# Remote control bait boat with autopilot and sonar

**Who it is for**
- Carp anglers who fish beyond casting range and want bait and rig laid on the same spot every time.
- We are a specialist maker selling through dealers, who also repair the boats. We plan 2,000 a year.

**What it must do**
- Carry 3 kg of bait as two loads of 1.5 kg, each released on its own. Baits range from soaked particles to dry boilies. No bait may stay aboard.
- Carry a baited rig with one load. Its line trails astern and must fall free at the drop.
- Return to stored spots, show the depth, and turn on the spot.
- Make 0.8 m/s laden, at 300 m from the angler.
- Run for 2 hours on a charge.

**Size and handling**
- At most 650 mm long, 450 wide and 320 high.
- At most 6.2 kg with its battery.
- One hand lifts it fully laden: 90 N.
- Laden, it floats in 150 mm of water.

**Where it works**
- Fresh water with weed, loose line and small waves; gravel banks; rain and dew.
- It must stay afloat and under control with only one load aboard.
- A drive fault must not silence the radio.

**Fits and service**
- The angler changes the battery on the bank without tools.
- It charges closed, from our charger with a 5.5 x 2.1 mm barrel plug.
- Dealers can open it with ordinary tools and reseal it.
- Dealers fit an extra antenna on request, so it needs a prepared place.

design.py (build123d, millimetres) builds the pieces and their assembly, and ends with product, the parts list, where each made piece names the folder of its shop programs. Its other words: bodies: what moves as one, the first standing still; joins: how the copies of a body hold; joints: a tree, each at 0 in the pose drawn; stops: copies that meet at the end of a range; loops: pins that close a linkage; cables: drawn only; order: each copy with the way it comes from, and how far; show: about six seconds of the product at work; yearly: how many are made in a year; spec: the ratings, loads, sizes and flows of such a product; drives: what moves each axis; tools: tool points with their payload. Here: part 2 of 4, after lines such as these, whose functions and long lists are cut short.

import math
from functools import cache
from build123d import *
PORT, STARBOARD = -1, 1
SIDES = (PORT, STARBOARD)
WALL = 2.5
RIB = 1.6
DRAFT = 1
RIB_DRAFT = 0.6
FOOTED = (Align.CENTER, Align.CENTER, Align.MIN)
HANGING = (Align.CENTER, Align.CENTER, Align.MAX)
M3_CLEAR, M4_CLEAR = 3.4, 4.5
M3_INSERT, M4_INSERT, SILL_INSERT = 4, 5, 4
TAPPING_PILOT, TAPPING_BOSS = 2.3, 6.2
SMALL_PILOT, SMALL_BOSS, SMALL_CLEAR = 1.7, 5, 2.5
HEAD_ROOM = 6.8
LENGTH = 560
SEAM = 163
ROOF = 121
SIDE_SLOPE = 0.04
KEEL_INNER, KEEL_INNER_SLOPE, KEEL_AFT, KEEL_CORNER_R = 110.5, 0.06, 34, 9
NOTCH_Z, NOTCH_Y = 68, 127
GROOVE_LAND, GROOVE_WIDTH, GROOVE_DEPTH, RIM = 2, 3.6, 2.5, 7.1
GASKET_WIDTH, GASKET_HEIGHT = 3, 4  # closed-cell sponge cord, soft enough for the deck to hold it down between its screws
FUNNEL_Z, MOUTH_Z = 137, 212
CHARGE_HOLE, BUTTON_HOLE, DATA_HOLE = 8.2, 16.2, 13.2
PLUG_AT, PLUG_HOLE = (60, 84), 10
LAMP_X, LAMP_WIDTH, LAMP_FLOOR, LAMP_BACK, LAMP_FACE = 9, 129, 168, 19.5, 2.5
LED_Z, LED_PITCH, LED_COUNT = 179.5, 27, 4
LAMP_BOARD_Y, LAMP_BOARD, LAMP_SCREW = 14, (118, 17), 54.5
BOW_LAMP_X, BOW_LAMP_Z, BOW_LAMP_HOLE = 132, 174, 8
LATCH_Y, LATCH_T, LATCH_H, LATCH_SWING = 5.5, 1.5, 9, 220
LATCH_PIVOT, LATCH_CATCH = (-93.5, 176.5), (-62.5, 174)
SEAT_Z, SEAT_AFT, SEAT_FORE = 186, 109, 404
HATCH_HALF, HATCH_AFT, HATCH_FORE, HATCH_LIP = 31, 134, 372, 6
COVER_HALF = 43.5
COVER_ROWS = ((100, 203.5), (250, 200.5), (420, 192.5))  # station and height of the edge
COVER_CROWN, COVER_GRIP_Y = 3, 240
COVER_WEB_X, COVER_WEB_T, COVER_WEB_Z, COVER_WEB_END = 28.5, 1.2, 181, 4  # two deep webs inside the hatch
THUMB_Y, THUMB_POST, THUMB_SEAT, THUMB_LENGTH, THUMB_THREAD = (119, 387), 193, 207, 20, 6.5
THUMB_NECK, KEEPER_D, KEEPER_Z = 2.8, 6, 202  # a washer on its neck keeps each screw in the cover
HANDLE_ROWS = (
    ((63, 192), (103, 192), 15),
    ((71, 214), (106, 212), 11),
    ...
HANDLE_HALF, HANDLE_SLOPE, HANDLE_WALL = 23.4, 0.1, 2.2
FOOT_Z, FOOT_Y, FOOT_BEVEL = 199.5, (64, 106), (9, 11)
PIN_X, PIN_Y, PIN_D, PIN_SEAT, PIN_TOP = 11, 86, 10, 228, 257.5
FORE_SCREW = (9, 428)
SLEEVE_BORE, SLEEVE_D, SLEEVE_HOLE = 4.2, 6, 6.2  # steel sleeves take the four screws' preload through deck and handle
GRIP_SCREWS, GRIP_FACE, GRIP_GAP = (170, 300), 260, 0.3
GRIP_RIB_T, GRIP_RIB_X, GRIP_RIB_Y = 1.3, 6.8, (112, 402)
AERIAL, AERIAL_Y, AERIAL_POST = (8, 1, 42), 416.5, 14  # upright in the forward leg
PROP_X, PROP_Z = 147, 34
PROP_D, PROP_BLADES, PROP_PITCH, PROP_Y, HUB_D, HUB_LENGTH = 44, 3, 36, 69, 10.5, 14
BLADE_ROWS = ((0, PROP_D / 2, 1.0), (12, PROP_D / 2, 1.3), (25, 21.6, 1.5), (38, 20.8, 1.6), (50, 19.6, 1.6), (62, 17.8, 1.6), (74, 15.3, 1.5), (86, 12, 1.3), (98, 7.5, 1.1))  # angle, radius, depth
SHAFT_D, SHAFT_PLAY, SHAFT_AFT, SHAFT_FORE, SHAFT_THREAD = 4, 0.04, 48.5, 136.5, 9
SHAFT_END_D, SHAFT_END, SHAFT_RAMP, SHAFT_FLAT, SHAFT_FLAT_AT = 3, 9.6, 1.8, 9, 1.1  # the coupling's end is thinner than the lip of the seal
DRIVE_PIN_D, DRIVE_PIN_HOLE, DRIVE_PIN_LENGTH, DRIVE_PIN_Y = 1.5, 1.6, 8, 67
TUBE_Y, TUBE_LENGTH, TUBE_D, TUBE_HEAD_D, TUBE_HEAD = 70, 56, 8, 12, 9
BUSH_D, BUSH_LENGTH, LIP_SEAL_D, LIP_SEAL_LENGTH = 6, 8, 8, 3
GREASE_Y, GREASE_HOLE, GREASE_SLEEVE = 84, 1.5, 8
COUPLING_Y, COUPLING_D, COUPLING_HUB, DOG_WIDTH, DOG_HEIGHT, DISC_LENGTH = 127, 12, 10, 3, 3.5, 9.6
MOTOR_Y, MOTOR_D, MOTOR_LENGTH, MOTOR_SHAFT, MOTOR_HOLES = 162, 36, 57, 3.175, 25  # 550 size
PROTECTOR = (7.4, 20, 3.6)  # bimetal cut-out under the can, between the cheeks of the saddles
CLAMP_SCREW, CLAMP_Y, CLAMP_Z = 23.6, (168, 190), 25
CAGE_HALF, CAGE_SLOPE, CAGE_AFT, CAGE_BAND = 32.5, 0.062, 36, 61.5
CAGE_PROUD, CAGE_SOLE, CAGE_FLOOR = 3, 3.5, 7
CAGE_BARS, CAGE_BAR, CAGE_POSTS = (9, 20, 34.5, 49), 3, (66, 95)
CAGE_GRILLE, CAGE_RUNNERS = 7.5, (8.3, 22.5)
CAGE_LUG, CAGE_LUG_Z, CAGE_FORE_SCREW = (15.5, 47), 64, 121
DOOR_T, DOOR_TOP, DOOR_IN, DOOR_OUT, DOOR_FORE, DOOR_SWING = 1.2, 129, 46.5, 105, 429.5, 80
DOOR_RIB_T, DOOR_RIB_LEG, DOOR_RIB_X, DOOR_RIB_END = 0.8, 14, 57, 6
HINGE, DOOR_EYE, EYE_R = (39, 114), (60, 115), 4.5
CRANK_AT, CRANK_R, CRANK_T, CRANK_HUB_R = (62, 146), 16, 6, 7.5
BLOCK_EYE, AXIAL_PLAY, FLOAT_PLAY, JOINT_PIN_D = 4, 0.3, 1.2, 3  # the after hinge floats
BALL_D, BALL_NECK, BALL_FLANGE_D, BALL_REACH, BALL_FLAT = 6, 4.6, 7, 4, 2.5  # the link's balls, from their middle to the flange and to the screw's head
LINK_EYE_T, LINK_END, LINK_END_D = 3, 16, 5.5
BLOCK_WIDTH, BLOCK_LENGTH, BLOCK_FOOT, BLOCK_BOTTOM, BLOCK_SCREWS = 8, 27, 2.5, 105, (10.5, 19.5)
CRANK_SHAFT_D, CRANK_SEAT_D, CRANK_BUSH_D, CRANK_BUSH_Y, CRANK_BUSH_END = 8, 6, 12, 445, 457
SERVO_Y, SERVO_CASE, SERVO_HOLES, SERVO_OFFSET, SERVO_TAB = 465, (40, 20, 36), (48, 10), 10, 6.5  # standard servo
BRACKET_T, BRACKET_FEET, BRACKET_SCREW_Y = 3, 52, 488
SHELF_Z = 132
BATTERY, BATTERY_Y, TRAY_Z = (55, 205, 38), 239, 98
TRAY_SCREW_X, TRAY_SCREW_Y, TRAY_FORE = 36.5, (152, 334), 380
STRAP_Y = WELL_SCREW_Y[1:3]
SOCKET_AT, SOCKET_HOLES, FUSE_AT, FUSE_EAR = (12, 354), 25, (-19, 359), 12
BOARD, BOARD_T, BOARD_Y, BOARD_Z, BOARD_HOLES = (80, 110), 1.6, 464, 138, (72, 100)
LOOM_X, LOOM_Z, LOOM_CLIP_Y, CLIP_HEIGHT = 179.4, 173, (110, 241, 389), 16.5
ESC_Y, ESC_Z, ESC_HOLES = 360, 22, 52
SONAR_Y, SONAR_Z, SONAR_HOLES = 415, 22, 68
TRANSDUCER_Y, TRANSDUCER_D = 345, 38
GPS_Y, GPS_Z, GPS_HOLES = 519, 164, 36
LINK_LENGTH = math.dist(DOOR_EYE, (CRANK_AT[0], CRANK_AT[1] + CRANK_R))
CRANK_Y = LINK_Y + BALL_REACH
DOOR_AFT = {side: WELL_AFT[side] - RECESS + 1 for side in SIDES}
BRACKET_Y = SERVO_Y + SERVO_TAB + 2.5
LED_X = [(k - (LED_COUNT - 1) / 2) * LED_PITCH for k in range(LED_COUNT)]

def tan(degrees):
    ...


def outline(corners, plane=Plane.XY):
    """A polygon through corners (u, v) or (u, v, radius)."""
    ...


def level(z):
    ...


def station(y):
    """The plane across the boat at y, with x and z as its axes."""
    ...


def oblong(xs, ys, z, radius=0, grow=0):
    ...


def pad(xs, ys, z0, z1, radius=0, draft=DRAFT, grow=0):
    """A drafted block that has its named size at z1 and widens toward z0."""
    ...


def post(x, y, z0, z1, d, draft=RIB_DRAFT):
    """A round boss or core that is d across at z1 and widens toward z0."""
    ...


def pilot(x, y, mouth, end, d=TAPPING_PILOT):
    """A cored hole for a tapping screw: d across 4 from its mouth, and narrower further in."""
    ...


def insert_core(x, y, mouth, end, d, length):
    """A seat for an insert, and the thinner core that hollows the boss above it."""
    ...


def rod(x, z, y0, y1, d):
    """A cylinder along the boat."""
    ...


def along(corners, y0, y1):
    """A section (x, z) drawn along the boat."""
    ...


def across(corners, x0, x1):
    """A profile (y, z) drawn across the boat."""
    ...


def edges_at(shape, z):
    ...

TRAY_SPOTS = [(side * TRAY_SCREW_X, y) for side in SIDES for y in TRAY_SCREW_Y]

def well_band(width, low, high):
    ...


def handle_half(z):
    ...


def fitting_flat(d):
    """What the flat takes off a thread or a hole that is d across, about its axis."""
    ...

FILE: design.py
def make_hopper_gasket():
    with BuildPart() as gasket:
        add(well_band(GASKET_WIDTH, -GROOVE_DEPTH, GASKET_HEIGHT - GROOVE_DEPTH))
    return gasket.part


# ---------------------------------------------------------------- battery cover and handle

@cache
def cover_body(skin):
    sections = []
    for y, z in COVER_ROWS:
        with BuildSketch(station(y)) as section:
            with BuildLine():
                half = COVER_HALF + 3
                ThreePointArc((-half, z - skin - 0.4), (0, z - skin + COVER_CROWN), (half, z - skin - 0.4))
                Polyline((half, z - skin - 0.4), (half, SEAT_Z - 5), (-half, SEAT_Z - 5), (-half, z - skin - 0.4))
            make_face()
        sections.append(section.sketch.face())
    with BuildPart() as body:
        loft(sections)
        add(pad((-COVER_HALF, COVER_HALF), (SEAT_AFT + 1, SEAT_FORE - 1), SEAT_Z - bool(skin), MOUTH_Z, 4, grow=-0.3 - skin), mode=Mode.INTERSECT)
        if not skin:
            fillet(body.faces().sort_by(Axis.Z)[-1].edges(), 1.5)
    return body.part


def hatch_ring(z, grow):
    return oblong((-HATCH_HALF, HATCH_HALF), (HATCH_AFT, HATCH_FORE), z, 6, grow)


SEAL_T, SEAL_SQUEEZED, SEAL_RING = 6, 3.7, (2.6, 8.6)  # soft closed-cell sponge, about 0.2 N on each mm of the rib


def make_cover():
    """Glass-filled, with a web beside each long side of the seal, so that even after creep it bows under 0.5 between its screws and squeezes the seal by 30%."""
    middle = sum(SEAL_RING) / 2
    with BuildPart() as rib:
        add(pad((-HATCH_HALF, HATCH_HALF), (HATCH_AFT, HATCH_FORE), MOUTH_Z, SEAT_Z + SEAL_SQUEEZED, 6, RIB_DRAFT, middle + RIB / 2))
        add(pad((-HATCH_HALF, HATCH_HALF), (HATCH_AFT, HATCH_FORE), SEAT_Z, MOUTH_Z + 1, 6, RIB_DRAFT, middle - RIB / 2 - 0.3), mode=Mode.SUBTRACT)
        add(cover_body(1), mode=Mode.INTERSECT)
    with BuildPart() as webs:
        ys = (HATCH_AFT + COVER_WEB_END, HATCH_FORE - COVER_WEB_END)
        add([pad((side * COVER_WEB_X, side * (COVER_WEB_X + COVER_WEB_T)), ys, MOUTH_Z, COVER_WEB_Z, draft=RIB_DRAFT) for side in SIDES])
        add(cover_body(1) + pad((-HATCH_HALF, HATCH_HALF), (HATCH_AFT, HATCH_FORE), COVER_WEB_Z - 1, SEAT_Z), mode=Mode.INTERSECT)
    with BuildPart() as cover:
        add(cover_body(0))
        # finger grips along the after half of each side
        add([pad((side * (COVER_HALF - 1.5), side * (COVER_HALF + 1)), (SEAT_AFT + 6, COVER_GRIP_Y), SEAT_Z, COVER_ROWS[1][1] - 2) for side in SIDES])
        add(cover_body(2), mode=Mode.SUBTRACT)
        add([rib.part, webs.part])
        add([post(0, y, THUMB_POST, THUMB_SEAT, KEEPER_D + 4) for y in THUMB_Y])
        add([post(0, y, THUMB_POST - 1, MOUTH_Z, M4_CLEAR - 0.2) for y in THUMB_Y] + [post(0, y, THUMB_POST - 1, KEEPER_Z, KEEPER_D + 0.3) for y in THUMB_Y], mode=Mode.SUBTRACT)
    return cover.part


def make_cover_seal():
    with BuildPart() as seal:
        extrude(hatch_ring(0, SEAL_RING[1]), SEAL_T, dir=(0, 0, 1))
        extrude(hatch_ring(0, SEAL_RING[0]), SEAL_T, dir=(0, 0, 1), mode=Mode.SUBTRACT)
    return seal.part


def arch(rise=0, half=40):
    """All that lies under the handle's inner curve, or so far above it."""
    curve = Edge.make_spline([Vector(*inner) for _, inner, _ in HANDLE_ROWS])
    points = [curve @ (k / 40) + (curve % (k / 40)).rotate(Axis.Z, 90) * rise for k in range(41)]
    with BuildPart() as part:
        with BuildSketch(Plane.YZ):
            with BuildLine():
                Spline(points)
                Polyline(points[-1], (points[-1].X, SEAM), (points[0].X, SEAM), points[0])
            make_face()
        extrude(amount=half, both=True)
    return part.part


def faired(points):
    """The points, with one more between each two on the spline through them all."""
    spline = Edge.make_spline([Vector(point) for point in points], parameters=list(range(len(points)))).geom_adaptor()
    return [Vector(spline.Value(k / 2)) for k in range(2 * len(points) - 1)]


@cache
def handle_body(skin):
    """The handle as one solid: a flat back, two bevels, and flanks that spread toward the feet."""
    sections = []
    for (back, *outer), inner in zip(faired([(back, *outer) for outer, _, back in HANDLE_ROWS]), faired([(0, *inner) for _, inner, _ in HANDLE_ROWS])):
        outer = Vector(0, *outer)
        way = (inner - outer).normalized()
        top, knee, end = outer + way * skin, outer + (inner - outer) * 0.3 + way * skin * 0.5, inner + way * (5 + skin)
        plane = Plane(outer, x_dir=(1, 0, 0), z_dir=Vector(1, 0, 0).cross(way))
        half = [(handle_half(end.Z) - skin, (end - outer).length, 0), (handle_half(knee.Z) - skin, (knee - outer).length, 7 - skin), (back - skin * 0.5, skin, 3.5 - skin)]
        sections.append(outline(half + [(-x, depth, r) for x, depth, r in reversed(half)], plane))
    with BuildPart() as body:
        loft(sections)
    return body.part


def under_feet(half=50):
    middle = LENGTH / 2
    return across([(0, SEAM - 5), (0, FOOT_Z), (middle, FOOT_Z), (middle, SEAT_Z), (LENGTH, SEAT_Z), (LENGTH, SEAM - 5)], -half, half)


@cache
def make_handle():
    with BuildPart() as bosses:
        for side in SIDES:
            add(post(side * PIN_X, PIN_Y, PIN_TOP + 15, PIN_SEAT - WALL, PIN_D + 3.6))
            add(post(side * PIN_X, PIN_Y, PIN_SEAT, FOOT_Z - 1, SLEEVE_HOLE + 3.6))
            add(post(side * FORE_SCREW[0], FORE_SCREW[1], PIN_TOP, SEAT_Z - 0.5, M4_INSERT + 3.6) - insert_core(side * FORE_SCREW[0], FORE_SCREW[1], SEAT_Z, PIN_TOP + 1, M4_INSERT, 8))
        add([post(0, y, GRIP_FACE + 25, GRIP_FACE, TAPPING_BOSS) - pilot(0, y, GRIP_FACE, GRIP_FACE + 26) for y in GRIP_SCREWS])
        add(handle_body(HANDLE_WALL / 2), mode=Mode.INTERSECT)
    with BuildPart() as handle:
        add(handle_body(0))
        add(handle_body(HANDLE_WALL), mode=Mode.SUBTRACT)
        add(bosses.part)
        add(arch(), mode=Mode.SUBTRACT)
        add(under_feet(), mode=Mode.SUBTRACT)
        for side in SIDES:
            add([post(side * PIN_X, PIN_Y, PIN_TOP + 15, PIN_SEAT, PIN_D), post(side * PIN_X, PIN_Y, FOOT_Z - 1, PIN_SEAT + 1, SLEEVE_HOLE)], mode=Mode.SUBTRACT)
    return handle.part


@cache
def make_grip():
    """The strip that closes the handle from below; two ribs carry the fingers' load up to the handle's back."""
    with BuildPart() as grip:
        add([pad((side * GRIP_RIB_X, side * (GRIP_RIB_X + GRIP_RIB_T)), GRIP_RIB_Y, FOOT_Z, GRIP_FACE + 15, draft=RIB_DRAFT) for side in SIDES])
        add(handle_body(HANDLE_WALL + 0.1), mode=Mode.INTERSECT)
        add(arch(HANDLE_WALL, 35))
        add([post(0, y, GRIP_FACE - 10, GRIP_FACE, HEAD_ROOM + 3.4) for y in GRIP_SCREWS])
        add(arch(), mode=Mode.SUBTRACT)
        add(along([(side * (handle_half(z) - HANDLE_WALL - GRIP_GAP), z) for side, z in ((PORT, SEAM), (STARBOARD, SEAM), (STARBOARD, 280), (PORT, 280))], 0, LENGTH), mode=Mode.INTERSECT)
        add(under_feet().moved(Pos(Z=GRIP_GAP)), mode=Mode.SUBTRACT)
        add([post(0, y, GRIP_FACE - 12, GRIP_FACE - 2, HEAD_ROOM - 0.4) for y in GRIP_SCREWS] + [post(0, y, GRIP_FACE - 3, GRIP_FACE + 1, M3_CLEAR, 0) for y in GRIP_SCREWS], mode=Mode.SUBTRACT)
    return grip.part


PIN_TAP = 12


def make_handle_pin():
    with BuildPart() as pin:
        Cylinder(PIN_D / 2 - 0.05, PIN_TOP - PIN_SEAT, align=FOOTED)
        chamfer(pin.edges().sort_by(Axis.Z)[-1], 1)
        chamfer(pin.edges().sort_by(Axis.Z)[0], 0.5)
        add(tapped_hole(4, 3.3, PIN_TAP, PIN_TAP + 3), mode=Mode.SUBTRACT)
    return pin.part


def revolved(profile):
    """A solid of revolution about z from its outline (radius, z)."""
    with BuildPart() as part:
        revolve(outline(profile, Plane.XZ), Axis.Z)
    return part.part


def tapped_hole(d, core, thread, depth):
    """A blind hole up from z = 0: thread, tap drill and the drill's point."""
    return revolved([(0, 0), (d / 2, 0), (d / 2, thread), (core / 2, thread), (core / 2, depth), (0, depth + core / 2 * tan(31))])


# ---------------------------------------------------------------- weed cage and propeller

def cage_half(z):
    return CAGE_HALF - (NOTCH_Z - z) * CAGE_SLOPE


def grille_half(z):
    return cage_half(z) - CAGE_PROUD - WALL - 1.6


def cage_body(z0, z1, inset, aft_inset, radius, fore=NOTCH_Y):
    """The cage's envelope between two heights, so far inside its bars."""
    sections = []
    for z in (z0, z1):
        half, aft = cage_half(z) - inset, CAGE_AFT + (NOTCH_Z - z) * SIDE_SLOPE + aft_inset
        sections.append(outline([(-half, aft, radius), (half, aft, radius), (half, fore), (-half, fore)], level(z)))
    with BuildPart() as part:
        loft(sections, ruled=True)
    return part.part


def cage_room():
    """The inside of the cage, open at the top and forward."""
    with BuildPart() as room:
        add(cage_body(CAGE_FLOOR, NOTCH_Z + 1, CAGE_PROUD + WALL, WALL + 0.3, 1.5, NOTCH_Y + 1))
        chamfer([e for e in edges_at(room.part, CAGE_FLOOR) if e.center().Y < NOTCH_Y], 1)
        add(cage_body(CAGE_LUG_Z, NOTCH_Z + 1, WALL, WALL - 0.3, KEEL_CORNER_R - WALL, NOTCH_Y + 1))
    return room.part


CAGE_BAYS = list(zip((CAGE_AFT + 9, CAGE_POSTS[0] + 2, CAGE_POSTS[1] + 2), (CAGE_POSTS[0] - 2, CAGE_POSTS[1] - 2, NOTCH_Y - 11)))
CAGE_GAPS = [(-CAGE_RUNNERS[0] + 1.8, CAGE_RUNNERS[0] - 1.8)] + [(side * (CAGE_RUNNERS[0] + 1.8), side * (CAGE_RUNNERS[1] - 1.3)) for side in SIDES]
CAGE_LUG_HALF = 4


@cache
def make_cage():
    fore = NOTCH_Y - 0.3
    with BuildPart() as bars:
        for z in CAGE_BARS:
            for side in SIDES:
                root, tip = side * (cage_half(z) - CAGE_PROUD - WALL - 2), side * (CAGE_HALF + 1)
                add(along([(root, z - CAGE_BAR / 2 - 0.2), (tip, z - CAGE_BAR / 2 + 0.1), (tip, z + CAGE_BAR / 2 - 0.1), (root, z + CAGE_BAR / 2 + 0.2)], CAGE_AFT, fore))
        add(cage_body(CAGE_SOLE, NOTCH_Z, 0, 2, KEEL_CORNER_R - 2, fore), mode=Mode.INTERSECT)
    with BuildPart() as cage:
        add(cage_body(CAGE_SOLE, CAGE_BAND + 1, CAGE_PROUD, 0.3, 4.5, fore))
        fillet([e for e in edges_at(cage.part, CAGE_SOLE) if e.center().Y < fore - 1], 4)
        # windows in the sides and in the grille behind the propeller
        add([across([(y0, CAGE_BARS[0]), (y1, CAGE_BARS[0]), (y1, CAGE_BAND + 0.5), (y0, CAGE_BAND + 0.5)], -40, 40) for y0, y1 in CAGE_BAYS], mode=Mode.SUBTRACT)
        low, high, bar = CAGE_FLOOR, CAGE_BAND, CAGE_GRILLE + CAGE_BAR / 2
        edge = [grille_half(z) for z in (low, high)]
        add([along([(side * bar, low, 2), (side * edge[0], low, 2), (side * edge[1], high, 2), (side * bar, high, 2)], CAGE_AFT - 1, CAGE_AFT + 7) for side in SIDES]
            + [along([(x * (bar - CAGE_BAR), z, 2) for x, z in ((-1, low), (1, low), (1, high), (-1, high))], CAGE_AFT - 1, CAGE_AFT + 7)], mode=Mode.SUBTRACT)
        add([cage_body(CAGE_BAND, NOTCH_Z, 0, 0, KEEL_CORNER_R, fore), bars.part])
        add([pad((side * x - 1.5, side * x + 1.5), (CAGE_AFT + 7, fore - 0.3), CAGE_SOLE + 2, 0.5, draft=2) for side in SIDES for x in (CAGE_RUNNERS[0], CAGE_RUNNERS[1] + 0.6)])
        add(cage_room(), mode=Mode.SUBTRACT)
        add([pad(xs, ys, 0, CAGE_FLOOR + 1.5) for xs in CAGE_GAPS for ys in ((CAGE_AFT + 7, CAGE_POSTS[1] - 2), (CAGE_POSTS[1] + 2, CAGE_FORE_SCREW - 5))], mode=Mode.SUBTRACT)
        # lugs and holes for three screws
        add([pad((side * CAGE_LUG[0] - CAGE_LUG_HALF, side * CAGE_LUG[0] + CAGE_LUG_HALF), (CAGE_AFT + 1.5, CAGE_LUG[1] + CAGE_LUG_HALF), CAGE_BAND, CAGE_LUG_Z, draft=0) for side in SIDES])
        add([post(side * CAGE_LUG[0], CAGE_LUG[1], CAGE_BAND - 1, CAGE_LUG_Z + 1, M3_CLEAR, 0) for side in SIDES] + [post(0, CAGE_FORE_SCREW, 0, CAGE_FLOOR + 1, M3_CLEAR, 0), post(0, CAGE_FORE_SCREW, 0, CAGE_SOLE + 1, HEAD_ROOM)], mode=Mode.SUBTRACT)
    return cage.part


def blade_height(angle):
    """A blade's middle along the hub, which stands on z = 0 and points aft."""
    return HUB_LENGTH - 2.2 - PROP_PITCH * angle / 360


def blade_plane(angle):
    """The half plane through the axis, so far ahead of a blade's trailing edge."""
    return Plane.XZ.rotated((0, 0, -angle))


@cache
def make_starboard_propeller():
    """Right-handed, with three scimitar blades."""
    sections, r, bore, taper = [], HUB_D / 2, SHAFT_D / 2 + 0.02, HUB_LENGTH / 2 * tan(RIB_DRAFT)
    for angle, radius, depth in BLADE_ROWS:
        z, root, tip = blade_height(angle), depth * 0.8, 0.45
        sections.append(outline([(HUB_D / 2 - 1, z - root), (radius, z - tip), (radius, z + tip), (HUB_D / 2 - 1, z + root)], blade_plane(angle)))
    with BuildPart() as blade:
        loft(sections)
    with BuildPart() as propeller:
        with Locations(Rot(Z=-10)):
            add(revolved([(bore + taper, 0), (r - taper, 0), (r, HUB_LENGTH / 2), (r - taper, HUB_LENGTH - 0.6), (r - taper - 0.6, HUB_LENGTH), (bore + taper, HUB_LENGTH), (bore, HUB_LENGTH / 2)]))
        with PolarLocations(0, PROP_BLADES):
            add(blade.part)
        Box(DRIVE_PIN_HOLE, DRIVE_PIN_LENGTH + 0.3, PROP_Y - DRIVE_PIN_Y + DRIVE_PIN_D / 2, align=FOOTED, mode=Mode.SUBTRACT)
    return propeller.part


def make_port_propeller():
    with BuildPart() as propeller:
        add(mirror(make_starboard_propeller(), Plane.YZ, mode=Mode.PRIVATE))
    return propeller.part


# ---------------------------------------------------------------- lamps, latch and deck fittings

LENS_WALL, LENS_STEP, LENS_FRAME, LENS_TOP, LENS_CROWN = 2, 3, 4, 191.5, 2.5
BEZEL_D, BEZEL_HEIGHT, RIB_PITCH, RIB_COUNT, LED_LEADS = 15, 7, 4, 27, 2.54


def dome_radius(half, rise):
    return (half ** 2 + rise ** 2) / (2 * rise)


def lens_outline(y, inset, radius):
    """Seen from astern, about the middle of the lamps."""
    half, low, high = LAMP_WIDTH / 2 - inset, LAMP_FLOOR + 0.1 - LED_Z + inset / 2, LENS_TOP - LED_Z - inset / 2
    with BuildSketch(level(LAMP_BOARD_Y - y)) as sketch:
        with BuildLine():
            Polyline((-half, high), (-half, low), (half, low), (half, high))
            ThreePointArc((half, high), (0, high + LENS_CROWN), (-half, high))
        make_face()
        fillet(sketch.vertices(), radius)
    return sketch.sketch.face()


def lens_body(skin):
    """Frame and raised window; z points aft from the lamp board's face."""
    with BuildPart() as body:
        for inset, radius, y0, y1 in ((0, 2.5, LAMP_BACK - 0.2 + skin, LAMP_FACE + LENS_STEP + skin), (LENS_FRAME, 5, LAMP_FACE + LENS_STEP + skin, LAMP_FACE + skin)):
            face = lens_outline(y0, inset, radius)
            extrude(offset(face, -skin, mode=Mode.PRIVATE) if skin else face, y0 - y1, dir=(0, 0, 1), taper=DRAFT)
    return body.part


@cache
def make_stern_lens():
    face = LAMP_BOARD_Y - LAMP_FACE
    with BuildPart() as lens:
        add(lens_body(0))
        add(lens_body(LENS_WALL), mode=Mode.SUBTRACT)
        with BuildPart(mode=Mode.PRIVATE) as dome:
            with BuildSketch(Plane.XZ):
                with BuildLine():
                    RadiusArc((0, 1.2), (BEZEL_D / 2, 0), dome_radius(BEZEL_D / 2, 1.2))
                    Polyline((BEZEL_D / 2, 0), (0, 0), (0, 1.2))
                make_face()
            revolve(axis=Axis.Z)
        with Locations([(x, 0, face) for x in LED_X]):
            add(dome.part)
        with BuildSketch(level(face)):
            with Locations((0, LAMP_FLOOR - LED_Z + 4.7)), GridLocations(RIB_PITCH, 0, RIB_COUNT, 1):
                Rectangle(1.4, 4)
            with Locations([(side * (LAMP_SCREW + k), 0.3) for side in SIDES for k in (-3.5, 2)]):
                Rectangle(1.4, 13)
        extrude(amount=0.8)
        add([post(side * LAMP_SCREW, 0, face - 1, 0, SMALL_BOSS) for side in SIDES])
        add([post(side * LAMP_SCREW, 0, -1, face - LENS_WALL - 0.5, SMALL_PILOT) for side in SIDES], mode=Mode.SUBTRACT)
    return lens.part


def make_led_bezel():
    r = BEZEL_D / 2
    return revolved([(3, 0), (r, 0), (r - 0.2, BEZEL_HEIGHT), (r - 1.6, BEZEL_HEIGHT), (r - 2.2, 3.4), (2.6, 2.4), (2.6, 1.1), (3, 1.1)])


def make_lamp_board():
    with BuildPart() as board:
        with BuildSketch():
            RectangleRounded(*LAMP_BOARD, 2)
            with GridLocations(2 * LAMP_SCREW, 0, 2, 1):
                Circle(SMALL_CLEAR / 2, mode=Mode.SUBTRACT)
            with GridLocations(LED_PITCH, 0, LED_COUNT, 1), GridLocations(LED_LEADS, 0, 2, 1):
                Circle(0.45, mode=Mode.SUBTRACT)
        extrude(amount=BOARD_T)
    return board.part


def make_bow_lens():
    """A flanged cup that takes a 5 mm LED from behind."""
    r = BOW_LAMP_HOLE / 2 - 0.08
    with BuildPart() as lens:
        with BuildSketch(Plane.XZ):
            with BuildLine():
                Polyline((0, 1.6), (2.5, 1.6), (2.56, -6.2), (r - 0.07, -6.2), (r, 0), (5.2, 0), (5.2, 1.2))
                RadiusArc((5.2, 1.2), (0, 3.6), -dome_radius(5.2, 2.4))
                Line((0, 3.6), (0, 1.6))
            make_face()
        revolve(axis=Axis.Z)
    return lens.part


def make_blanking_plug():
    r = PLUG_HOLE / 2 - 0.08
    return revolved([(0, 1.4), (0.8, 2), (8, 2), (9, 1.2), (9, 0), (r, 0), (r - 0.08, -5), (r - 1.5, -5), (r - 1.6, 0), (0, 0)])


LATCH_SHOULDER_D, LATCH_SHOULDER, LATCH_HEAD_D, LATCH_HEAD, LATCH_THREAD, LATCH_WASHER, LATCH_SLOT = 4, 2.3, 8, 2.4, 5.5, 0.8, (1, 1.1)


def make_latch_washer():
    """Rubber, squeezed by a fifth: its friction of 0.2 N m keeps the latch shut against the line."""
    return ring(4.1, 9, 0, LATCH_WASHER + 0.2)

def make_latch():
    """A bar that turns on the left screw and hooks over the right one; its origin is the pivot."""
    dx, dz, r, gap = LATCH_CATCH[0] - LATCH_PIVOT[0], LATCH_CATCH[1] - LATCH_PIVOT[1], LATCH_H / 2, LATCH_SHOULDER_D + 0.6
    with BuildPart() as latch:
        with BuildSketch():
            add(outline([(0, r), (0, -r), (dx - 6.5, -r, 2), (dx - 5, dz - 5.5, 1), (dx + 5.5, dz - 5.5, 1), (dx + 5.5, r, 4)]))
            Circle(r)
            Circle(LATCH_SHOULDER_D / 2 + 0.1, mode=Mode.SUBTRACT)
            with BuildLine(mode=Mode.PRIVATE) as sweep_of_catch:
                CenterArc((0, 0), math.hypot(dx, dz), math.degrees(math.atan2(dz, dx)), -20)
            SlotArc(sweep_of_catch.wire(), gap, mode=Mode.SUBTRACT)
        extrude(amount=LATCH_T)
    return latch.part


def make_latch_screw():
    """Slotted shoulder screw M3; the shoulder's end stands on z = 0."""
    top = LATCH_SHOULDER + LATCH_HEAD
    with BuildPart() as screw:
        add(revolved([(0, -LATCH_THREAD), (1.1, -LATCH_THREAD), (1.5, 0.4 - LATCH_THREAD), (1.5, -1.3), (1.1, -1.3), (1.1, 0), (LATCH_SHOULDER_D / 2, 0), (LATCH_SHOULDER_D / 2, LATCH_SHOULDER),
                      (LATCH_HEAD_D / 2, LATCH_SHOULDER), (LATCH_HEAD_D / 2, top - 0.6), (LATCH_HEAD_D / 2 - 0.6, top), (0, top)]))
        with Locations((0, 0, top)):
            Box(LATCH_HEAD_D + 1, *LATCH_SLOT, align=HANGING, mode=Mode.SUBTRACT)
    return screw.part


# ---------------------------------------------------------------- stern gear

FLAT_DEPTH, BUSH_PLAY = 0.5, 0.04
CLAMP_PLATE, CLAMP_LENGTH, CLAMP_WALL, CLAMP_FOOT = 3, 34, 2, 2.6
MOTOR_VENT, MOTOR_VENT_AT, SINK_LENGTH = (9, 3.5), 12, 20


def make_propeller_shaft():
    """Threaded M4 at z = 0, with a cross hole for the drive pin. The seal's lip passes clear over the thin end and its flat, and opens on a ramp of 15 degrees."""
    length, r, end = SHAFT_FORE - SHAFT_AFT, (SHAFT_D - SHAFT_PLAY) / 2, (SHAFT_END_D - SHAFT_PLAY) / 2
    with BuildPart() as shaft:
        add(revolved([(0, 0), (SHAFT_D / 2 - 0.5, 0), (SHAFT_D / 2, 0.5), (SHAFT_D / 2, SHAFT_THREAD), (r, SHAFT_THREAD), (r, length - SHAFT_END - SHAFT_RAMP), (end, length - SHAFT_END),
                      (end, length - 0.3), (end - 0.3, length), (0, length)]))
        with Locations((0, SHAFT_FLAT_AT, length)):
            Box(SHAFT_D, 1, SHAFT_FLAT, align=(Align.CENTER, Align.MIN, Align.MAX), mode=Mode.SUBTRACT)
        add(rod(0, DRIVE_PIN_Y - SHAFT_AFT, -SHAFT_D, SHAFT_D, DRIVE_PIN_HOLE), mode=Mode.SUBTRACT)
    return shaft.part


def make_stern_tube():
    """The head holds the lip seal. A syringe fills it with grease from outside, through the cage, by a hole that a silicone sleeve covers."""
    r, head, seat, neck = TUBE_D / 2, TUBE_HEAD_D / 2, TUBE_LENGTH - LIP_SEAL_LENGTH - 0.2, TUBE_LENGTH - TUBE_HEAD
    with BuildPart() as tube:
        add(revolved([(BUSH_D / 2, 0), (r - 0.3, 0), (r, 0.3), (r, neck), (head, neck), (head, TUBE_LENGTH - 0.5), (head - 0.5, TUBE_LENGTH),
                      (LIP_SEAL_D / 2 + 0.3, TUBE_LENGTH), (LIP_SEAL_D / 2, TUBE_LENGTH - 0.3), (LIP_SEAL_D / 2, seat), (BUSH_D / 2, seat)]))
        add(rod(0, GREASE_Y - TUBE_Y, -TUBE_D, 0, GREASE_HOLE), mode=Mode.SUBTRACT)
    return tube.part


def make_shaft_bush():
    """Set in retaining compound, so that its thin wall keeps the reamed bore."""
    r = (BUSH_D - BUSH_PLAY) / 2
    return revolved([(SHAFT_D / 2, 0), (r, 0), (r, BUSH_LENGTH - 0.4), (r - 0.4, BUSH_LENGTH), (SHAFT_D / 2, BUSH_LENGTH)])


def coupling_hub(bore):
    """A hub with two dogs and a set screw M3."""
    with BuildPart() as hub:
        Cylinder(COUPLING_D / 2, COUPLING_HUB + DOG_HEIGHT, align=FOOTED)
        chamfer(hub.edges().sort_by(Axis.Z)[-1], 0.4)
        with Locations([(0, side * (DOG_WIDTH + COUPLING_D) / 2, COUPLING_HUB) for side in SIDES]):
            Box(2 * COUPLING_D, COUPLING_D, DOG_HEIGHT, align=FOOTED, mode=Mode.SUBTRACT)
        Hole(bore / 2)
        add(rod(0, COUPLING_HUB / 2, 0, COUPLING_D, 3), mode=Mode.SUBTRACT)
    return hub.part


def make_shaft_hub():
    return coupling_hub(SHAFT_END_D)


def make_motor_hub():
    return coupling_hub(MOTOR_SHAFT)


def make_coupling_disc():
    """A cushion with two crossed slots, about its middle."""
    r, half = COUPLING_D / 2, DISC_LENGTH / 2
    with BuildPart() as disc:
        add(revolved([(SHAFT_D / 2 + 0.1, -half), (r - 0.1, -half), (r, 0), (r - 0.1, half), (SHAFT_D / 2 + 0.1, half), (SHAFT_D / 2, 0)]))
        add([pad((-r - 1, r + 1), (-DOG_WIDTH / 2, DOG_WIDTH / 2), -half - 1, DOG_HEIGHT - half, draft=RIB_DRAFT),
             pad((-DOG_WIDTH / 2, DOG_WIDTH / 2), (-r - 1, r + 1), half + 1, half - DOG_HEIGHT, draft=RIB_DRAFT)], mode=Mode.SUBTRACT)
    return disc.part


def clamp_foot(y):
    return CLAMP_FOOT + y * tan(RIB_DRAFT)


def clamp_section(y, half, foot):
    """A hood over the motor, with or without feet."""
    base, top = CLAMP_Z - PROP_Z, clamp_foot(y)
    with BuildSketch(station(y)) as sketch:
        with BuildLine():
            ThreePointArc((-half, 0), (0, half), (half, 0))
            if foot:
                Polyline((half, 0), (half, base + top), (foot, base + top), (foot, base), (-foot, base), (-foot, base + top), (-half, base + top), (-half, 0))
            else:
                Polyline((half, 0), (half, base - 1), (-half, base - 1), (-half, 0))
        make_face()
    return sketch.sketch.face()


def clamp_room(length=CLAMP_LENGTH + 1):
    with BuildPart() as room:
        loft([clamp_section(y, MOTOR_D / 2 + 0.15 + y * tan(RIB_DRAFT), 0) for y in (0, length)], ruled=True)
    return room.part


def make_motor_clamp():
    """Takes the 550 motor's face by two screws M3, 25 apart, and holds it down in its saddles."""
    with BuildPart() as clamp:
        loft([clamp_section(y, MOTOR_D / 2 + 0.15 + CLAMP_WALL + y * tan(RIB_DRAFT), CLAMP_SCREW + 2.5 + y * tan(RIB_DRAFT)) for y in (-CLAMP_PLATE, CLAMP_LENGTH)], ruled=True)
        add(clamp_room(), mode=Mode.SUBTRACT)
        add([rod(0, 0, -CLAMP_PLATE, 0, 13.1)] + [rod(side * MOTOR_HOLES / 2, 0, -CLAMP_PLATE, 0, M3_CLEAR) for side in SIDES], mode=Mode.SUBTRACT)
        # the motor's fan draws its air through a window, and under the plate
        with BuildSketch(station(-CLAMP_PLATE)), Locations((0, MOTOR_VENT_AT)):
            RectangleRounded(MOTOR_VENT[0] + 2, MOTOR_VENT[1] + 1, 1)
        extrude(amount=-CLAMP_PLATE, taper=-DRAFT, mode=Mode.SUBTRACT)
        add([post(side * CLAMP_SCREW, y - MOTOR_Y, CLAMP_Z - PROP_Z - 1, CLAMP_Z - PROP_Z + CLAMP_FOOT + 1, 3.2, 0) for side in SIDES for y in CLAMP_Y], mode=Mode.SUBTRACT)
    return clamp.part


# ---------------------------------------------------------------- doors and their linkage

DOOR_BEND = 2 * DOOR_T
DOOR_EDGES = (DOOR_IN - HINGE[0], DOOR_OUT - HINGE[0])
DOOR_FACE = DOOR_TOP - HINGE[1]
EAR_END = {False: 27, True: 31}  # from the hinge, on the after and the forward ear
JOINT_HOLE = JOINT_PIN_D + 0.2
PIN_HEAD_D, PIN_HEAD, CLIP_GROOVE_D, CLIP_GROOVE, PIN_TIP = 5.8, 1.2, 2.3, 0.65, 1.3  # groove for DIN 6799 2.3
HINGE_GRIP = DOOR_T + AXIAL_PLAY + BLOCK_EYE + 0.1
FLOAT_GRIP = DOOR_T + BLOCK_EYE + 2 * FLOAT_PLAY
SPLINE_TEETH, SPLINE_D, SPLINE_ROOT_D, SPLINE_LENGTH = 25, 5.9, 5.4, 4  # servo spline 25T
CRANK_SHAFT_Y, CRANK_HEAD_D, O_RING_Y, O_RING_GROOVE_D, O_RING_GROOVE = CRANK_Y + 0.2, 11, 452, 5.6, 2  # for an O-ring 5.5 x 1.5
CRANK_SHAFT_END = SERVO_Y - 2.2


def door_ear(forward):
    """An ear below its bend, about the hinge; the forward one also takes the link."""
    top, eye = DOOR_FACE - DOOR_BEND, (DOOR_EYE[0] - HINGE[0], DOOR_EYE[1] - HINGE[1])
    tail = [(EAR_END[True], 3, 6), (eye[0] + 4, eye[1] - 5.5, 5)] if forward else [(EAR_END[False], 8, 2), (9, 0.5, 3)]
    with BuildSketch() as ear:
        add(outline([(0, EYE_R - 0.5), (DOOR_EDGES[0], EYE_R + 0.5, 3), (DOOR_EDGES[0], top), (EAR_END[forward], top), *tail, (2, -3.4)]))
        Circle(EYE_R - 0.4)
        with Locations([(0, 0), eye] if forward else [(0, 0)]):
            Circle(JOINT_HOLE / 2, mode=Mode.SUBTRACT)
    return ear.sketch.face()


def bend_section(u, way, plane):
    """The quarter ring of a bend that leaves the door's face at u."""
    with BuildSketch(plane) as ring:
        with Locations((u, DOOR_FACE - DOOR_BEND)):
            Circle(DOOR_BEND)
            Circle(DOOR_T, mode=Mode.SUBTRACT)
            Rectangle(DOOR_BEND, DOOR_BEND, align=(Align.MIN if way > 0 else Align.MAX, Align.MIN), mode=Mode.INTERSECT)
    return ring.sketch


def door(length):
    """A flat starboard flap that laps its seat all round; its origin is on the hinge, at the forward end."""
    aft, fore = DOOR_BEND - length, -DOOR_BEND
    with BuildPart() as flap:
        extrude(oblong(DOOR_EDGES, (aft, fore), DOOR_FACE - DOOR_T), DOOR_T, dir=(0, 0, 1))
        for y, way in ((aft, -1), (fore, 1)):
            extrude(bend_section(y, way, Plane.YZ.offset(DOOR_EDGES[0])), EAR_END[way > 0] - DOOR_EDGES[0], dir=(1, 0, 0))
            extrude(station(y + way * DOOR_T) * door_ear(way > 0), DOOR_T, dir=(0, way, 0))
    return flap.part


def door_rib_length(side):
    return DOOR_FORE - DOOR_AFT[side] - 2 * DOOR_RIB_END


def door_rib(side):
    """An angle, stitch-welded under the flap along both edges: the closed section twists 0.2 at the free edge under 1.5 kg."""
    leg, t = DOOR_RIB_LEG, DOOR_RIB_T
    with BuildPart() as rib:
        add(along([(0, 0, 2 * t), (leg, 0), (leg, t), (t, t, t), (t, leg), (0, leg)], 0, door_rib_length(side)))
    return rib.part


def make_starboard_door_rib():
    return door_rib(STARBOARD)


def make_port_door_rib():
    return door_rib(PORT)


def make_starboard_door():
    return door(DOOR_FORE - DOOR_AFT[STARBOARD])


def make_port_door():
    with BuildPart() as flap:
        add(door(DOOR_FORE - DOOR_AFT[PORT]).mirror(Plane.YZ))
    return flap.part


def make_hinge_block():
    """Screwed under the tunnel roof; its origin is on the hinge, and y points away from the door."""
    top, bottom, half = ROOF - HINGE[1], BLOCK_BOTTOM - HINGE[1], BLOCK_WIDTH / 2
    with BuildPart() as block:
        add(pad((-half, half), (0, BLOCK_LENGTH), top, bottom, draft=RIB_DRAFT, grow=(bottom - top) * tan(RIB_DRAFT)))
        fillet([e for e in edges_at(block.part, bottom) if e.length > BLOCK_WIDTH], 1.5)
        add(pad((-BLOCK_WIDTH, BLOCK_WIDTH), (BLOCK_EYE, BLOCK_LENGTH - WALL), bottom - 1, top - BLOCK_FOOT, draft=RIB_DRAFT), mode=Mode.SUBTRACT)
        add([rod(0, 0, -1, BLOCK_EYE + 1, JOINT_HOLE)] + [post(0, y, top - BLOCK_FOOT - 1, top + 1, 3.2, 0) for y in BLOCK_SCREWS], mode=Mode.SUBTRACT)
    return block.part


def joint_pin_profile(grip):
    r, groove, end = JOINT_PIN_D / 2, CLIP_GROOVE_D / 2, grip + CLIP_GROOVE + PIN_TIP
    return [(0, -PIN_HEAD), (PIN_HEAD_D / 2, -PIN_HEAD), (PIN_HEAD_D / 2, 0), (r, 0), (r, grip), (groove, grip), (groove, grip + CLIP_GROOVE), (r, grip + CLIP_GROOVE), (r, end - 0.4), (r - 0.4, end), (0, end)]


def make_hinge_pin():
    return revolved(joint_pin_profile(HINGE_GRIP))


def make_floating_pin():
    return revolved(joint_pin_profile(FLOAT_GRIP))


def make_door_link():
    """A turnbuckle with two lock nuts between two ball ends; its origin is in the door's ball.

    Its hexagon hangs under the roof when the door is open. It is set half a turn shorter than just shuts the door, which seats that with some 45 N;
    the crank then lies past centre against its lug, and the link locks the door against the 30 N that door and bait ask, and against a jolt.
    """
    with BuildPart() as end:
        Cylinder(EYE_R, LINK_EYE_T)
        add(rod(0, 0, EYE_R - 0.7, LINK_END, LINK_END_D))
        with BuildSketch(station(LINK_END)):
            RegularPolygon(LINK_END_D / 2 + 0.02, 6, major_radius=False)
        extrude(amount=-1.8)
        Sphere(BALL_D / 2 + 0.02, rotation=(0, 0, -90), mode=Mode.SUBTRACT)
    with BuildPart() as link:
        add(rod(0, 0, LINK_END, LINK_LENGTH - LINK_END, 3))
        with BuildSketch(station(LINK_LENGTH / 2)):
            RegularPolygon(2.5, 6, major_radius=False)
        extrude(amount=2, both=True)
        with Locations(Location(), Pos(Y=LINK_LENGTH) * Rot(Z=180)):
            add(end.part)
    return link.part


def make_link_ball():
    """Screwed tight to the door's ear or the crank, by its flange."""
    with BuildPart() as ball:
        Sphere(BALL_D / 2)
        Cylinder(BALL_D, 2 * BALL_FLAT, mode=Mode.INTERSECT)
        add([ring(3, BALL_NECK, -BALL_REACH, BALL_FLAT), ring(3, BALL_FLANGE_D, -BALL_REACH, 1 - BALL_REACH)])
        Hole(1.53)
    return ball.part


def crank_outline():
    lean = math.asin((CRANK_HUB_R - EYE_R) / CRANK_R)
    hub, eye = ((r * math.cos(lean), y + r * math.sin(lean)) for r, y in ((CRANK_HUB_R, 0), (EYE_R, CRANK_R)))
    with BuildSketch() as sketch:
        with BuildLine():
            ThreePointArc((-hub[0], hub[1]), (0, -CRANK_HUB_R), hub)
            Line(hub, eye)
            ThreePointArc(eye, (0, CRANK_R + EYE_R), (-eye[0], eye[1]))
            Line((-eye[0], eye[1]), (-hub[0], hub[1]))
        make_face()
    return sketch.sketch.face()


def make_crank():
    with BuildPart() as crank:
        extrude(crank_outline(), CRANK_T, dir=(0, 0, 1))
        Hole(CRANK_SEAT_D / 2)
        with Locations((0, CRANK_R)):
            Hole(3 / 2)
        add(rod(0, CRANK_T / 2, -CRANK_HUB_R - 1, 0, 3), mode=Mode.SUBTRACT)
    return crank.part


def spline_corners(play=0):
    radii = [((SPLINE_ROOT_D if k % 2 else SPLINE_D) - play) / 2 for k in range(2 * SPLINE_TEETH)]
    return [(r * math.cos(math.pi * k / SPLINE_TEETH), r * math.sin(math.pi * k / SPLINE_TEETH)) for k, r in enumerate(radii)]


def crank_shaft_profile():
    """From the crank's seat at z = 0 to the head that sits on the servo."""
    seat, journal, head = (CRANK_SEAT_D - 0.04) / 2, (CRANK_SHAFT_D - 0.05) / 2, CRANK_HEAD_D / 2
    shoulder, groove, neck, end = (y - CRANK_SHAFT_Y for y in (CRANK_Y + CRANK_T, O_RING_Y - O_RING_GROOVE / 2, CRANK_BUSH_END + 0.2, CRANK_SHAFT_END))
    return [(0, 0), (seat - 0.4, 0), (seat, 0.4), (seat, shoulder), (journal - 0.4, shoulder), (journal, shoulder + 0.4), (journal, groove), (O_RING_GROOVE_D / 2, groove),
            (O_RING_GROOVE_D / 2, groove + O_RING_GROOVE), (journal, groove + O_RING_GROOVE), (journal, neck), (head, neck), (head, end - 0.4), (head - 0.4, end), (0, end)]


def make_crank_shaft():
    """Slips onto the servo's spline, and is shut in between the servo and the bush."""
    end, r = CRANK_SHAFT_END - CRANK_SHAFT_Y, SPLINE_ROOT_D / 2
    with BuildPart() as shaft:
        add(revolved(crank_shaft_profile()))
        add(revolved([(0, end), (r, end), (r, end - SPLINE_LENGTH - 1.2), (0, end - SPLINE_LENGTH - 1.2 - r * tan(31))]), mode=Mode.SUBTRACT)
        extrude(outline(spline_corners(), level(end)), SPLINE_LENGTH, dir=(0, 0, -1), mode=Mode.SUBTRACT)
        with Locations((0, FLAT_DEPTH - CRANK_SEAT_D / 2, 0)):
            Box(CRANK_SEAT_D, 1, CRANK_T - 1, align=(Align.CENTER, Align.MAX, Align.MIN), mode=Mode.SUBTRACT)
    return shaft.part


CRANK_BUSH_FLANGE_D, CRANK_BUSH_SPIGOT = 16, 5.9


def make_crank_bush():
    r, bore, flange, length = CRANK_BUSH_D / 2, CRANK_SHAFT_D / 2, CRANK_BUSH_FLANGE_D / 2, CRANK_BUSH_END - CRANK_BUSH_Y
    return revolved([(bore, 0), (r - 0.4, 0), (r, 0.4), (r, CRANK_BUSH_SPIGOT), (flange, CRANK_BUSH_SPIGOT), (flange, length - 0.4), (flange - 0.4, length), (bore + 0.5, length), (bore, length - 0.5)])


BRACKET_HALF, BRACKET_TOP, BRACKET_FOOT = 31, 16, 19


def make_servo_bracket():
    """A bridge over a standard servo, with tapped holes 48 x 10; its origin is on the servo's middle line."""
    base, t = SHELF_Z - CRANK_AT[1], BRACKET_T
    with BuildPart() as bracket:
        with BuildSketch(Plane.YZ):
            add(outline([(0, BRACKET_TOP), (0, base, 2 * t), (BRACKET_FOOT, base), (BRACKET_FOOT, base + t), (t, base + t, t), (t, BRACKET_TOP)]))
        extrude(amount=BRACKET_HALF, both=True)
        fillet(bracket.edges().filter_by(Axis.Y).group_by(Axis.Z)[-1], 3)
        x, z = SERVO_CASE[0] / 2 + 0.3, SERVO_CASE[1] / 2 + 0.3
        add(along([(-x, base - 1), (x, base - 1), (x, z), (-x, z)], -1, BRACKET_FOOT + 1), mode=Mode.SUBTRACT)
        add([rod(side * SERVO_HOLES[0] / 2, k * SERVO_HOLES[1] / 2, -1, t + 1, 3) for side in SIDES for k in SIDES]
            + [post(side * BRACKET_FEET / 2, BRACKET_SCREW_Y - BRACKET_Y, base - 1, base + t + 1, M3_CLEAR, 0) for side in SIDES], mode=Mode.SUBTRACT)
    return bracket.part


def crank_swing():
    """Degrees that the crank turns, from just past centre, until the door hangs open."""
    eye = Vector(*DOOR_EYE) - Vector(*HINGE)
    reach = Vector(*HINGE) + eye.rotate(Axis.Z, -DOOR_SWING) - Vector(*CRANK_AT)
    spread = math.acos((CRANK_R ** 2 + reach.length ** 2 - LINK_LENGTH ** 2) / (2 * CRANK_R * reach.length))
    return math.floor(10 * (90 - math.degrees(math.atan2(reach.Y, reach.X) + spread))) / 10


# ---------------------------------------------------------------- battery tray and main board

TRAY_WALL, TRAY_RIM, STRAP_WIDTH, PAD_T, PAD_SQUEEZED = 2, 41, 20, 2, 1.4
TRAY_END_PLAY, TRAY_END_SLOPE, LOOP_HEIGHT = 1, 5, 21
PAD = (BATTERY[0] - 5, BATTERY[1] - 15)
TRAY_DEPTH = SHELF_Z - TRAY_Z
TRAY_BOSSES = [(SOCKET_AT[0] + side * SOCKET_HOLES / 2, SOCKET_AT[1] - BATTERY_Y) for side in SIDES] + [(FUSE_AT[0], FUSE_AT[1] + FUSE_EAR - BATTERY_Y)]


def tray_trough(skin):
    """Its ends lean out, so that the pack can tilt on its way without wedging."""
    sections = []
    for z in (skin, TRAY_DEPTH + TRAY_WALL + skin):
        half, end = BATTERY[0] / 2 + 0.4 + (z - skin) * tan(DRAFT), BATTERY[1] / 2 + TRAY_END_PLAY + (z - skin) * tan(TRAY_END_SLOPE)
        sections.append(oblong((-half, half), (-end, end), z, 1, TRAY_WALL - skin))
    with BuildPart() as trough:
        loft(sections, ruled=True)
    return trough.part


def strap_slots(bottom):
    """Open to the sides, so that each strap is laid round the tray on the bench; they also pass the hull's screw posts."""
    top, half = TRAY_DEPTH + TRAY_WALL + 1, STRAP_WIDTH / 2 + 2
    return [pad((side * BATTERY[0] / 2, side * 50), (y - BATTERY_Y - half, y - BATTERY_Y + half), top, bottom, grow=bottom * tan(DRAFT)) for side in SIDES for y in STRAP_Y]


def make_battery_tray():
    """Hangs in the centre keel; its origin is under the middle of the battery."""
    top = TRAY_DEPTH + TRAY_WALL
    with BuildPart() as tray:
        add(tray_trough(0))
        extrude(oblong((-TRAY_RIM, TRAY_RIM), (-BATTERY[1] / 2 - 9, TRAY_FORE - BATTERY_Y), TRAY_DEPTH, 4), TRAY_WALL, dir=(0, 0, 1))
        add([post(x, y, TRAY_DEPTH + 1, TRAY_DEPTH - 4, SMALL_BOSS) for x, y in TRAY_BOSSES])
        add(tray_trough(TRAY_WALL), mode=Mode.SUBTRACT)
        add(strap_slots(-1), mode=Mode.SUBTRACT)
        add([post(x, y - BATTERY_Y, TRAY_DEPTH - 1, top + 1, M3_CLEAR, 0) for x, y in TRAY_SPOTS] + [post(x, y, TRAY_DEPTH - 5, top + 1, SMALL_PILOT, 0) for x, y in TRAY_BOSSES]
            + [pad((SOCKET_AT[0] - 8.3, SOCKET_AT[0] + 8.3), (SOCKET_AT[1] - BATTERY_Y - 4.5, SOCKET_AT[1] - BATTERY_Y + 4.5), TRAY_DEPTH - 1, top + 1, draft=0)], mode=Mode.SUBTRACT)
    return tray.part


def make_battery_pad():
    with BuildPart() as cushion:
        with BuildSketch():
            RectangleRounded(*PAD, 5)
        extrude(amount=PAD_T)
    return cushion.part


def make_main_board():
    with BuildPart() as board:
        with BuildSketch():
            RectangleRounded(*BOARD, 3)
            with GridLocations(*BOARD_HOLES, 2, 2):
                Circle(1.6, mode=Mode.SUBTRACT)
        extrude(amount=BOARD_T)
    return board.part


# ---------------------------------------------------------------- bought units

def make_motor():
    """550 size: the face lies on z = 0 and the shaft points to +z."""
    r = MOTOR_D / 2
    with BuildPart() as can:
        add(revolved([(1.65, 4), (6.5, 4), (6.5, 0), (r - 1, 0, 0), (r, -1), (r, -MOTOR_LENGTH), (6.5, -MOTOR_LENGTH), (6.5, -MOTOR_LENGTH - 4), (1.65, -MOTOR_LENGTH - 4)]))
        with Locations([(side * 14, 0, -MOTOR_LENGTH) for side in SIDES]):
            Box(0.6, 4.8, 7, align=HANGING)
        with GridLocations(MOTOR_HOLES, 0, 2, 1):
            Cylinder(1.5, 5, align=HANGING, mode=Mode.SUBTRACT)
        with GridLocations(0, 2 * MOTOR_VENT_AT, 1, 2):
            Box(*MOTOR_VENT, 2, align=HANGING, mode=Mode.SUBTRACT)
    return can.part


def make_heat_sink():
    """Springs over the upper half of a 550 can."""
    r = MOTOR_D / 2
    with BuildPart() as sink:
        with BuildSketch():
            Circle(r + 1.5)
            with PolarLocations(r + 4, 9, 30, 135):
                Rectangle(7, 1.2)
            Circle(r, mode=Mode.SUBTRACT)
            with Locations((0, -4)):
                Rectangle(3 * r, r, align=(Align.CENTER, Align.MAX), mode=Mode.SUBTRACT)
        extrude(amount=SINK_LENGTH)
    return sink.part


def make_motor_protector():
    """Drawn with its bed of heat-conducting epoxy; its origin is on the motor's axis, at the end of the can."""
    with BuildPart() as protector:
        with BuildSketch():
            with Locations((0, -MOTOR_D / 2 - PROTECTOR[2])):
                RectangleRounded(PROTECTOR[0], 2 * PROTECTOR[2], 1, align=(Align.CENTER, Align.MIN))
            Circle(MOTOR_D / 2 + 0.03, mode=Mode.SUBTRACT)
        extrude(amount=PROTECTOR[1])
    return protector.part


MOTOR_SHAFT_OUT, MOTOR_FLAT = 14.5, 1.25


def make_motor_rotor():
    with BuildPart() as rotor:
        with Locations((0, 0, MOTOR_SHAFT_OUT)):
            Cylinder(MOTOR_SHAFT / 2 - 0.005, MOTOR_SHAFT_OUT + MOTOR_LENGTH + 5, align=HANGING)
        with Locations((0, MOTOR_FLAT, MOTOR_SHAFT_OUT)):
            Box(4, 1, 9, align=(Align.CENTER, Align.MIN, Align.MAX), mode=Mode.SUBTRACT)
    return rotor.part


def make_servo():
    """Standard size: the output stands on the origin and points to +z."""
    with BuildPart() as case:
        with BuildSketch():
            with Locations((SERVO_OFFSET, 0)):
                RectangleRounded(*SERVO_CASE[:2], 1)
        extrude(amount=-SERVO_CASE[2])
        with BuildSketch(level(-SERVO_TAB)):
            with Locations((SERVO_OFFSET, 0)):
                RectangleRounded(SERVO_HOLES[0] + 6, SERVO_CASE[1] - 1, 1.5)
                with GridLocations(*SERVO_HOLES, 2, 2):
                    Circle(M3_CLEAR / 2, mode=Mode.SUBTRACT)
        extrude(amount=-2.5)
        Cylinder(7, 2, align=FOOTED)
        Cylinder(3.05, 16, mode=Mode.SUBTRACT)
    return case.part


def make_servo_output():
    with BuildPart() as output:
        with Locations((0, 0, 2.1)):
            Cylinder(3, 10, align=HANGING)
        extrude(outline(spline_corners(0.03), level(2.1)), SPLINE_LENGTH - 0.1, dir=(0, 0, 1))
    return output.part


def eared_case(size, holes, fins=0):
    """A sealed module with an ear at each end."""
    with BuildPart() as case:
        with BuildSketch():
            RectangleRounded(*size[:2], 3)
        extrude(amount=size[2])
        with BuildSketch():
            SlotCenterToCenter(holes, 9, rotation=90)
            with GridLocations(0, holes, 1, 2):
                Circle(M3_CLEAR / 2, mode=Mode.SUBTRACT)
        extrude(amount=2.5)
        if fins:
            with Locations((0, 0, size[2])), GridLocations(3.5, 0, fins, 1):
                Box(1.2, size[1] - 12, 7, align=FOOTED)
    return case.part


ESC, SONAR, TRANSDUCER_HEIGHT = (30, 38, 14), (44, 56, 14), 16


def make_speed_controller():
    return eared_case(ESC, ESC_HOLES, 7)


def make_sonar_module():
    return eared_case(SONAR, SONAR_HOLES)


def make_transducer():
    r = TRANSDUCER_D / 2
    return revolved([(0, 0), (r, 0), (r, TRANSDUCER_HEIGHT - 4), (r - 4, TRANSDUCER_HEIGHT), (4, TRANSDUCER_HEIGHT), (3, TRANSDUCER_HEIGHT + 5), (0, TRANSDUCER_HEIGHT + 5)])


def make_gps_module():
    with BuildPart() as gps:
        with BuildSketch():
            RectangleRounded(GPS_HOLES + 7, 30, 3)
            with GridLocations(GPS_HOLES, 0, 2, 1):
                Circle(SMALL_CLEAR / 2, mode=Mode.SUBTRACT)
        extrude(amount=-BOARD_T)
        Box(25, 25, 4, align=FOOTED)
        with Locations((0, 3, -BOARD_T)):
            Box(16, 12, 2.5, align=HANGING)
        with Locations((0, -11, -BOARD_T)):
            Box(11, 5, 4, align=HANGING)
    return gps.part


def make_aerial():
    """A printed dipole on a strip of laminate."""
    with BuildPart() as aerial:
        Box(*AERIAL, align=FOOTED)
    return aerial.part


def make_battery():
    """Eighteen cells 18650 in a sleeve, with their protection board."""
    with BuildPart() as pack:
        Box(*BATTERY, align=FOOTED)
        fillet(pack.edges().filter_by(Axis.Y), 5)
    return pack.part


def make_lifting_loop():
    """Webbing, on a band that is bonded round the pack; it stands over the pack's middle and takes a finger. The band is left out"""
    half = BATTERY[0] / 2 - 8
    with BuildPart() as loop:
        with BuildSketch(Plane.XZ):
            for t, mode in ((0, Mode.ADD), (0.8, Mode.SUBTRACT)):
                add(outline([(t - half, t), (half - t, t), (half - t, LOOP_HEIGHT - t, 14 - t), (t - half, LOOP_HEIGHT - t, 14 - t)]), mode=mode)
        extrude(amount=STRAP_WIDTH / 2, both=True)
    return loop.part


BATTERY_Z = TRAY_Z + TRAY_WALL + PAD_SQUEEZED


def make_battery_strap():
    high = BATTERY_Z + BATTERY[2] - TRAY_Z
    with BuildPart() as strap:
        with BuildSketch(Plane.XZ):
            for grow, mode in ((1, Mode.ADD), (0, Mode.SUBTRACT)):
                half = BATTERY[0] / 2 + grow
                add(outline([(-half, -grow, grow), (half, -grow, grow), (half, high + grow, 5 + grow), (-half, high + grow, 5 + grow)]), mode=mode)
        extrude(amount=STRAP_WIDTH / 2, both=True)
    return strap.part


def make_battery_socket():
    """XT60 for a panel."""
    with BuildPart() as socket:
        with BuildSketch():
            SlotOverall(SOCKET_HOLES + 8, 13)
            with GridLocations(SOCKET_HOLES, 0, 2, 1):
                Circle(SMALL_CLEAR / 2, mode=Mode.SUBTRACT)
        extrude(amount=2)
        Box(16, 8.4, 16)
        with Locations((0, 0, -8)), GridLocations(7.2, 0, 2, 1):
            Cylinder(2.1, 4, align=HANGING)
        with Locations((0, 0, 1)):
            Box(13.6, 6.2, 7, align=FOOTED, mode=Mode.SUBTRACT)
    return socket.part


def make_battery_plug():
    with BuildPart() as plug:
        Box(15.6, 8.2, 12, align=FOOTED)
        Box(13.66, 6.26, 6.8, align=HANGING)
    return plug.part


def make_fuse_holder():
    """For an ATO blade fuse, with a splash cap."""
    with BuildPart() as holder:
        with BuildSketch():
            RectangleRounded(22, 11, 2)
        extrude(amount=18)
        with BuildSketch(level(18)):
            RectangleRounded(23.5, 12.5, 2.5)
        extrude(amount=12)
        with BuildSketch():
            with Locations((0, FUSE_EAR / 2 + 1)):
                SlotCenterToCenter(FUSE_EAR - 2, 8, rotation=90)
            with Locations((0, FUSE_EAR)):
                Circle(SMALL_CLEAR / 2, mode=Mode.SUBTRACT)
        extrude(amount=2)
    return holder.part


def make_cable_clip():
    with BuildPart() as clip:
        add(along([(-4.3, 0), (4.3, 0), (4.3, 1.2), (3.5, 1.2), (3.5, CLIP_HEIGHT, 3), (-3.5, CLIP_HEIGHT, 3), (-3.5, 1.2), (-4.3, 1.2)], -5, 5))
        add([along([(-2.5, 2, 1), (2.5, 2, 1), (2.5, CLIP_HEIGHT - 1, 2), (-2.5, CLIP_HEIGHT - 1, 2)], -5, 5),
             pad((-0.5, 0.5), (-5, 5), CLIP_HEIGHT - 2, CLIP_HEIGHT + 1, draft=0)], mode=Mode.SUBTRACT)
    return clip.part


def lead_sealant(hole, lead, spots, bead=0):
    """Fills a hole in the deck round its leads, and holds them against a pull."""
    with BuildPart() as sealant:
        Cylinder(hole / 2 - 0.02, WALL - 0.2, align=FOOTED)
        if bead:
            Cone(bead / 4, bead / 2, 2, align=HANGING)
        with Locations([(x, 0) for x in spots]):
            Hole(lead / 2)
    return sealant.part


def make_power_button():
    """Latching, for a 16 mm panel hole."""
    with BuildPart() as button:
        add(revolved([(0, 1.9), (5.6, 1.9), (5.6, 1.2), (6.2, 1.2), (6.2, 1.9), (7.6, 1.9), (9, 0.6), (9, 0), (8, 0), (8, -12), (7, -12), (7, -22), (0, -22)]))
        add(fitting_flat(BUTTON_HOLE - 0.2), mode=Mode.SUBTRACT)
        with Locations((0, 0, -22)), GridLocations(7, 0, 2, 1):
            Box(0.5, 2.8, 6, align=HANGING)
    return button.part


def make_charge_socket():
    """Barrel socket 5.5 x 2.1, thread M8 x 0.75."""
    with BuildPart() as socket:
        add(revolved([(0, 1.5), (1, 1.5), (1, -6), (2.8, -6), (2.8, 3), (5, 3), (5, 1), (4, 1), (4, -10), (3.2, -10), (3.2, -12), (0, -12)]))
        add(Pos(Z=0.5) * fitting_flat(CHARGE_HOLE - 0.2), mode=Mode.SUBTRACT)
        with Locations((0, 0, -12)), GridLocations(4, 0, 2, 1):
            Box(0.4, 2.5, 4, align=HANGING)
    return socket.part
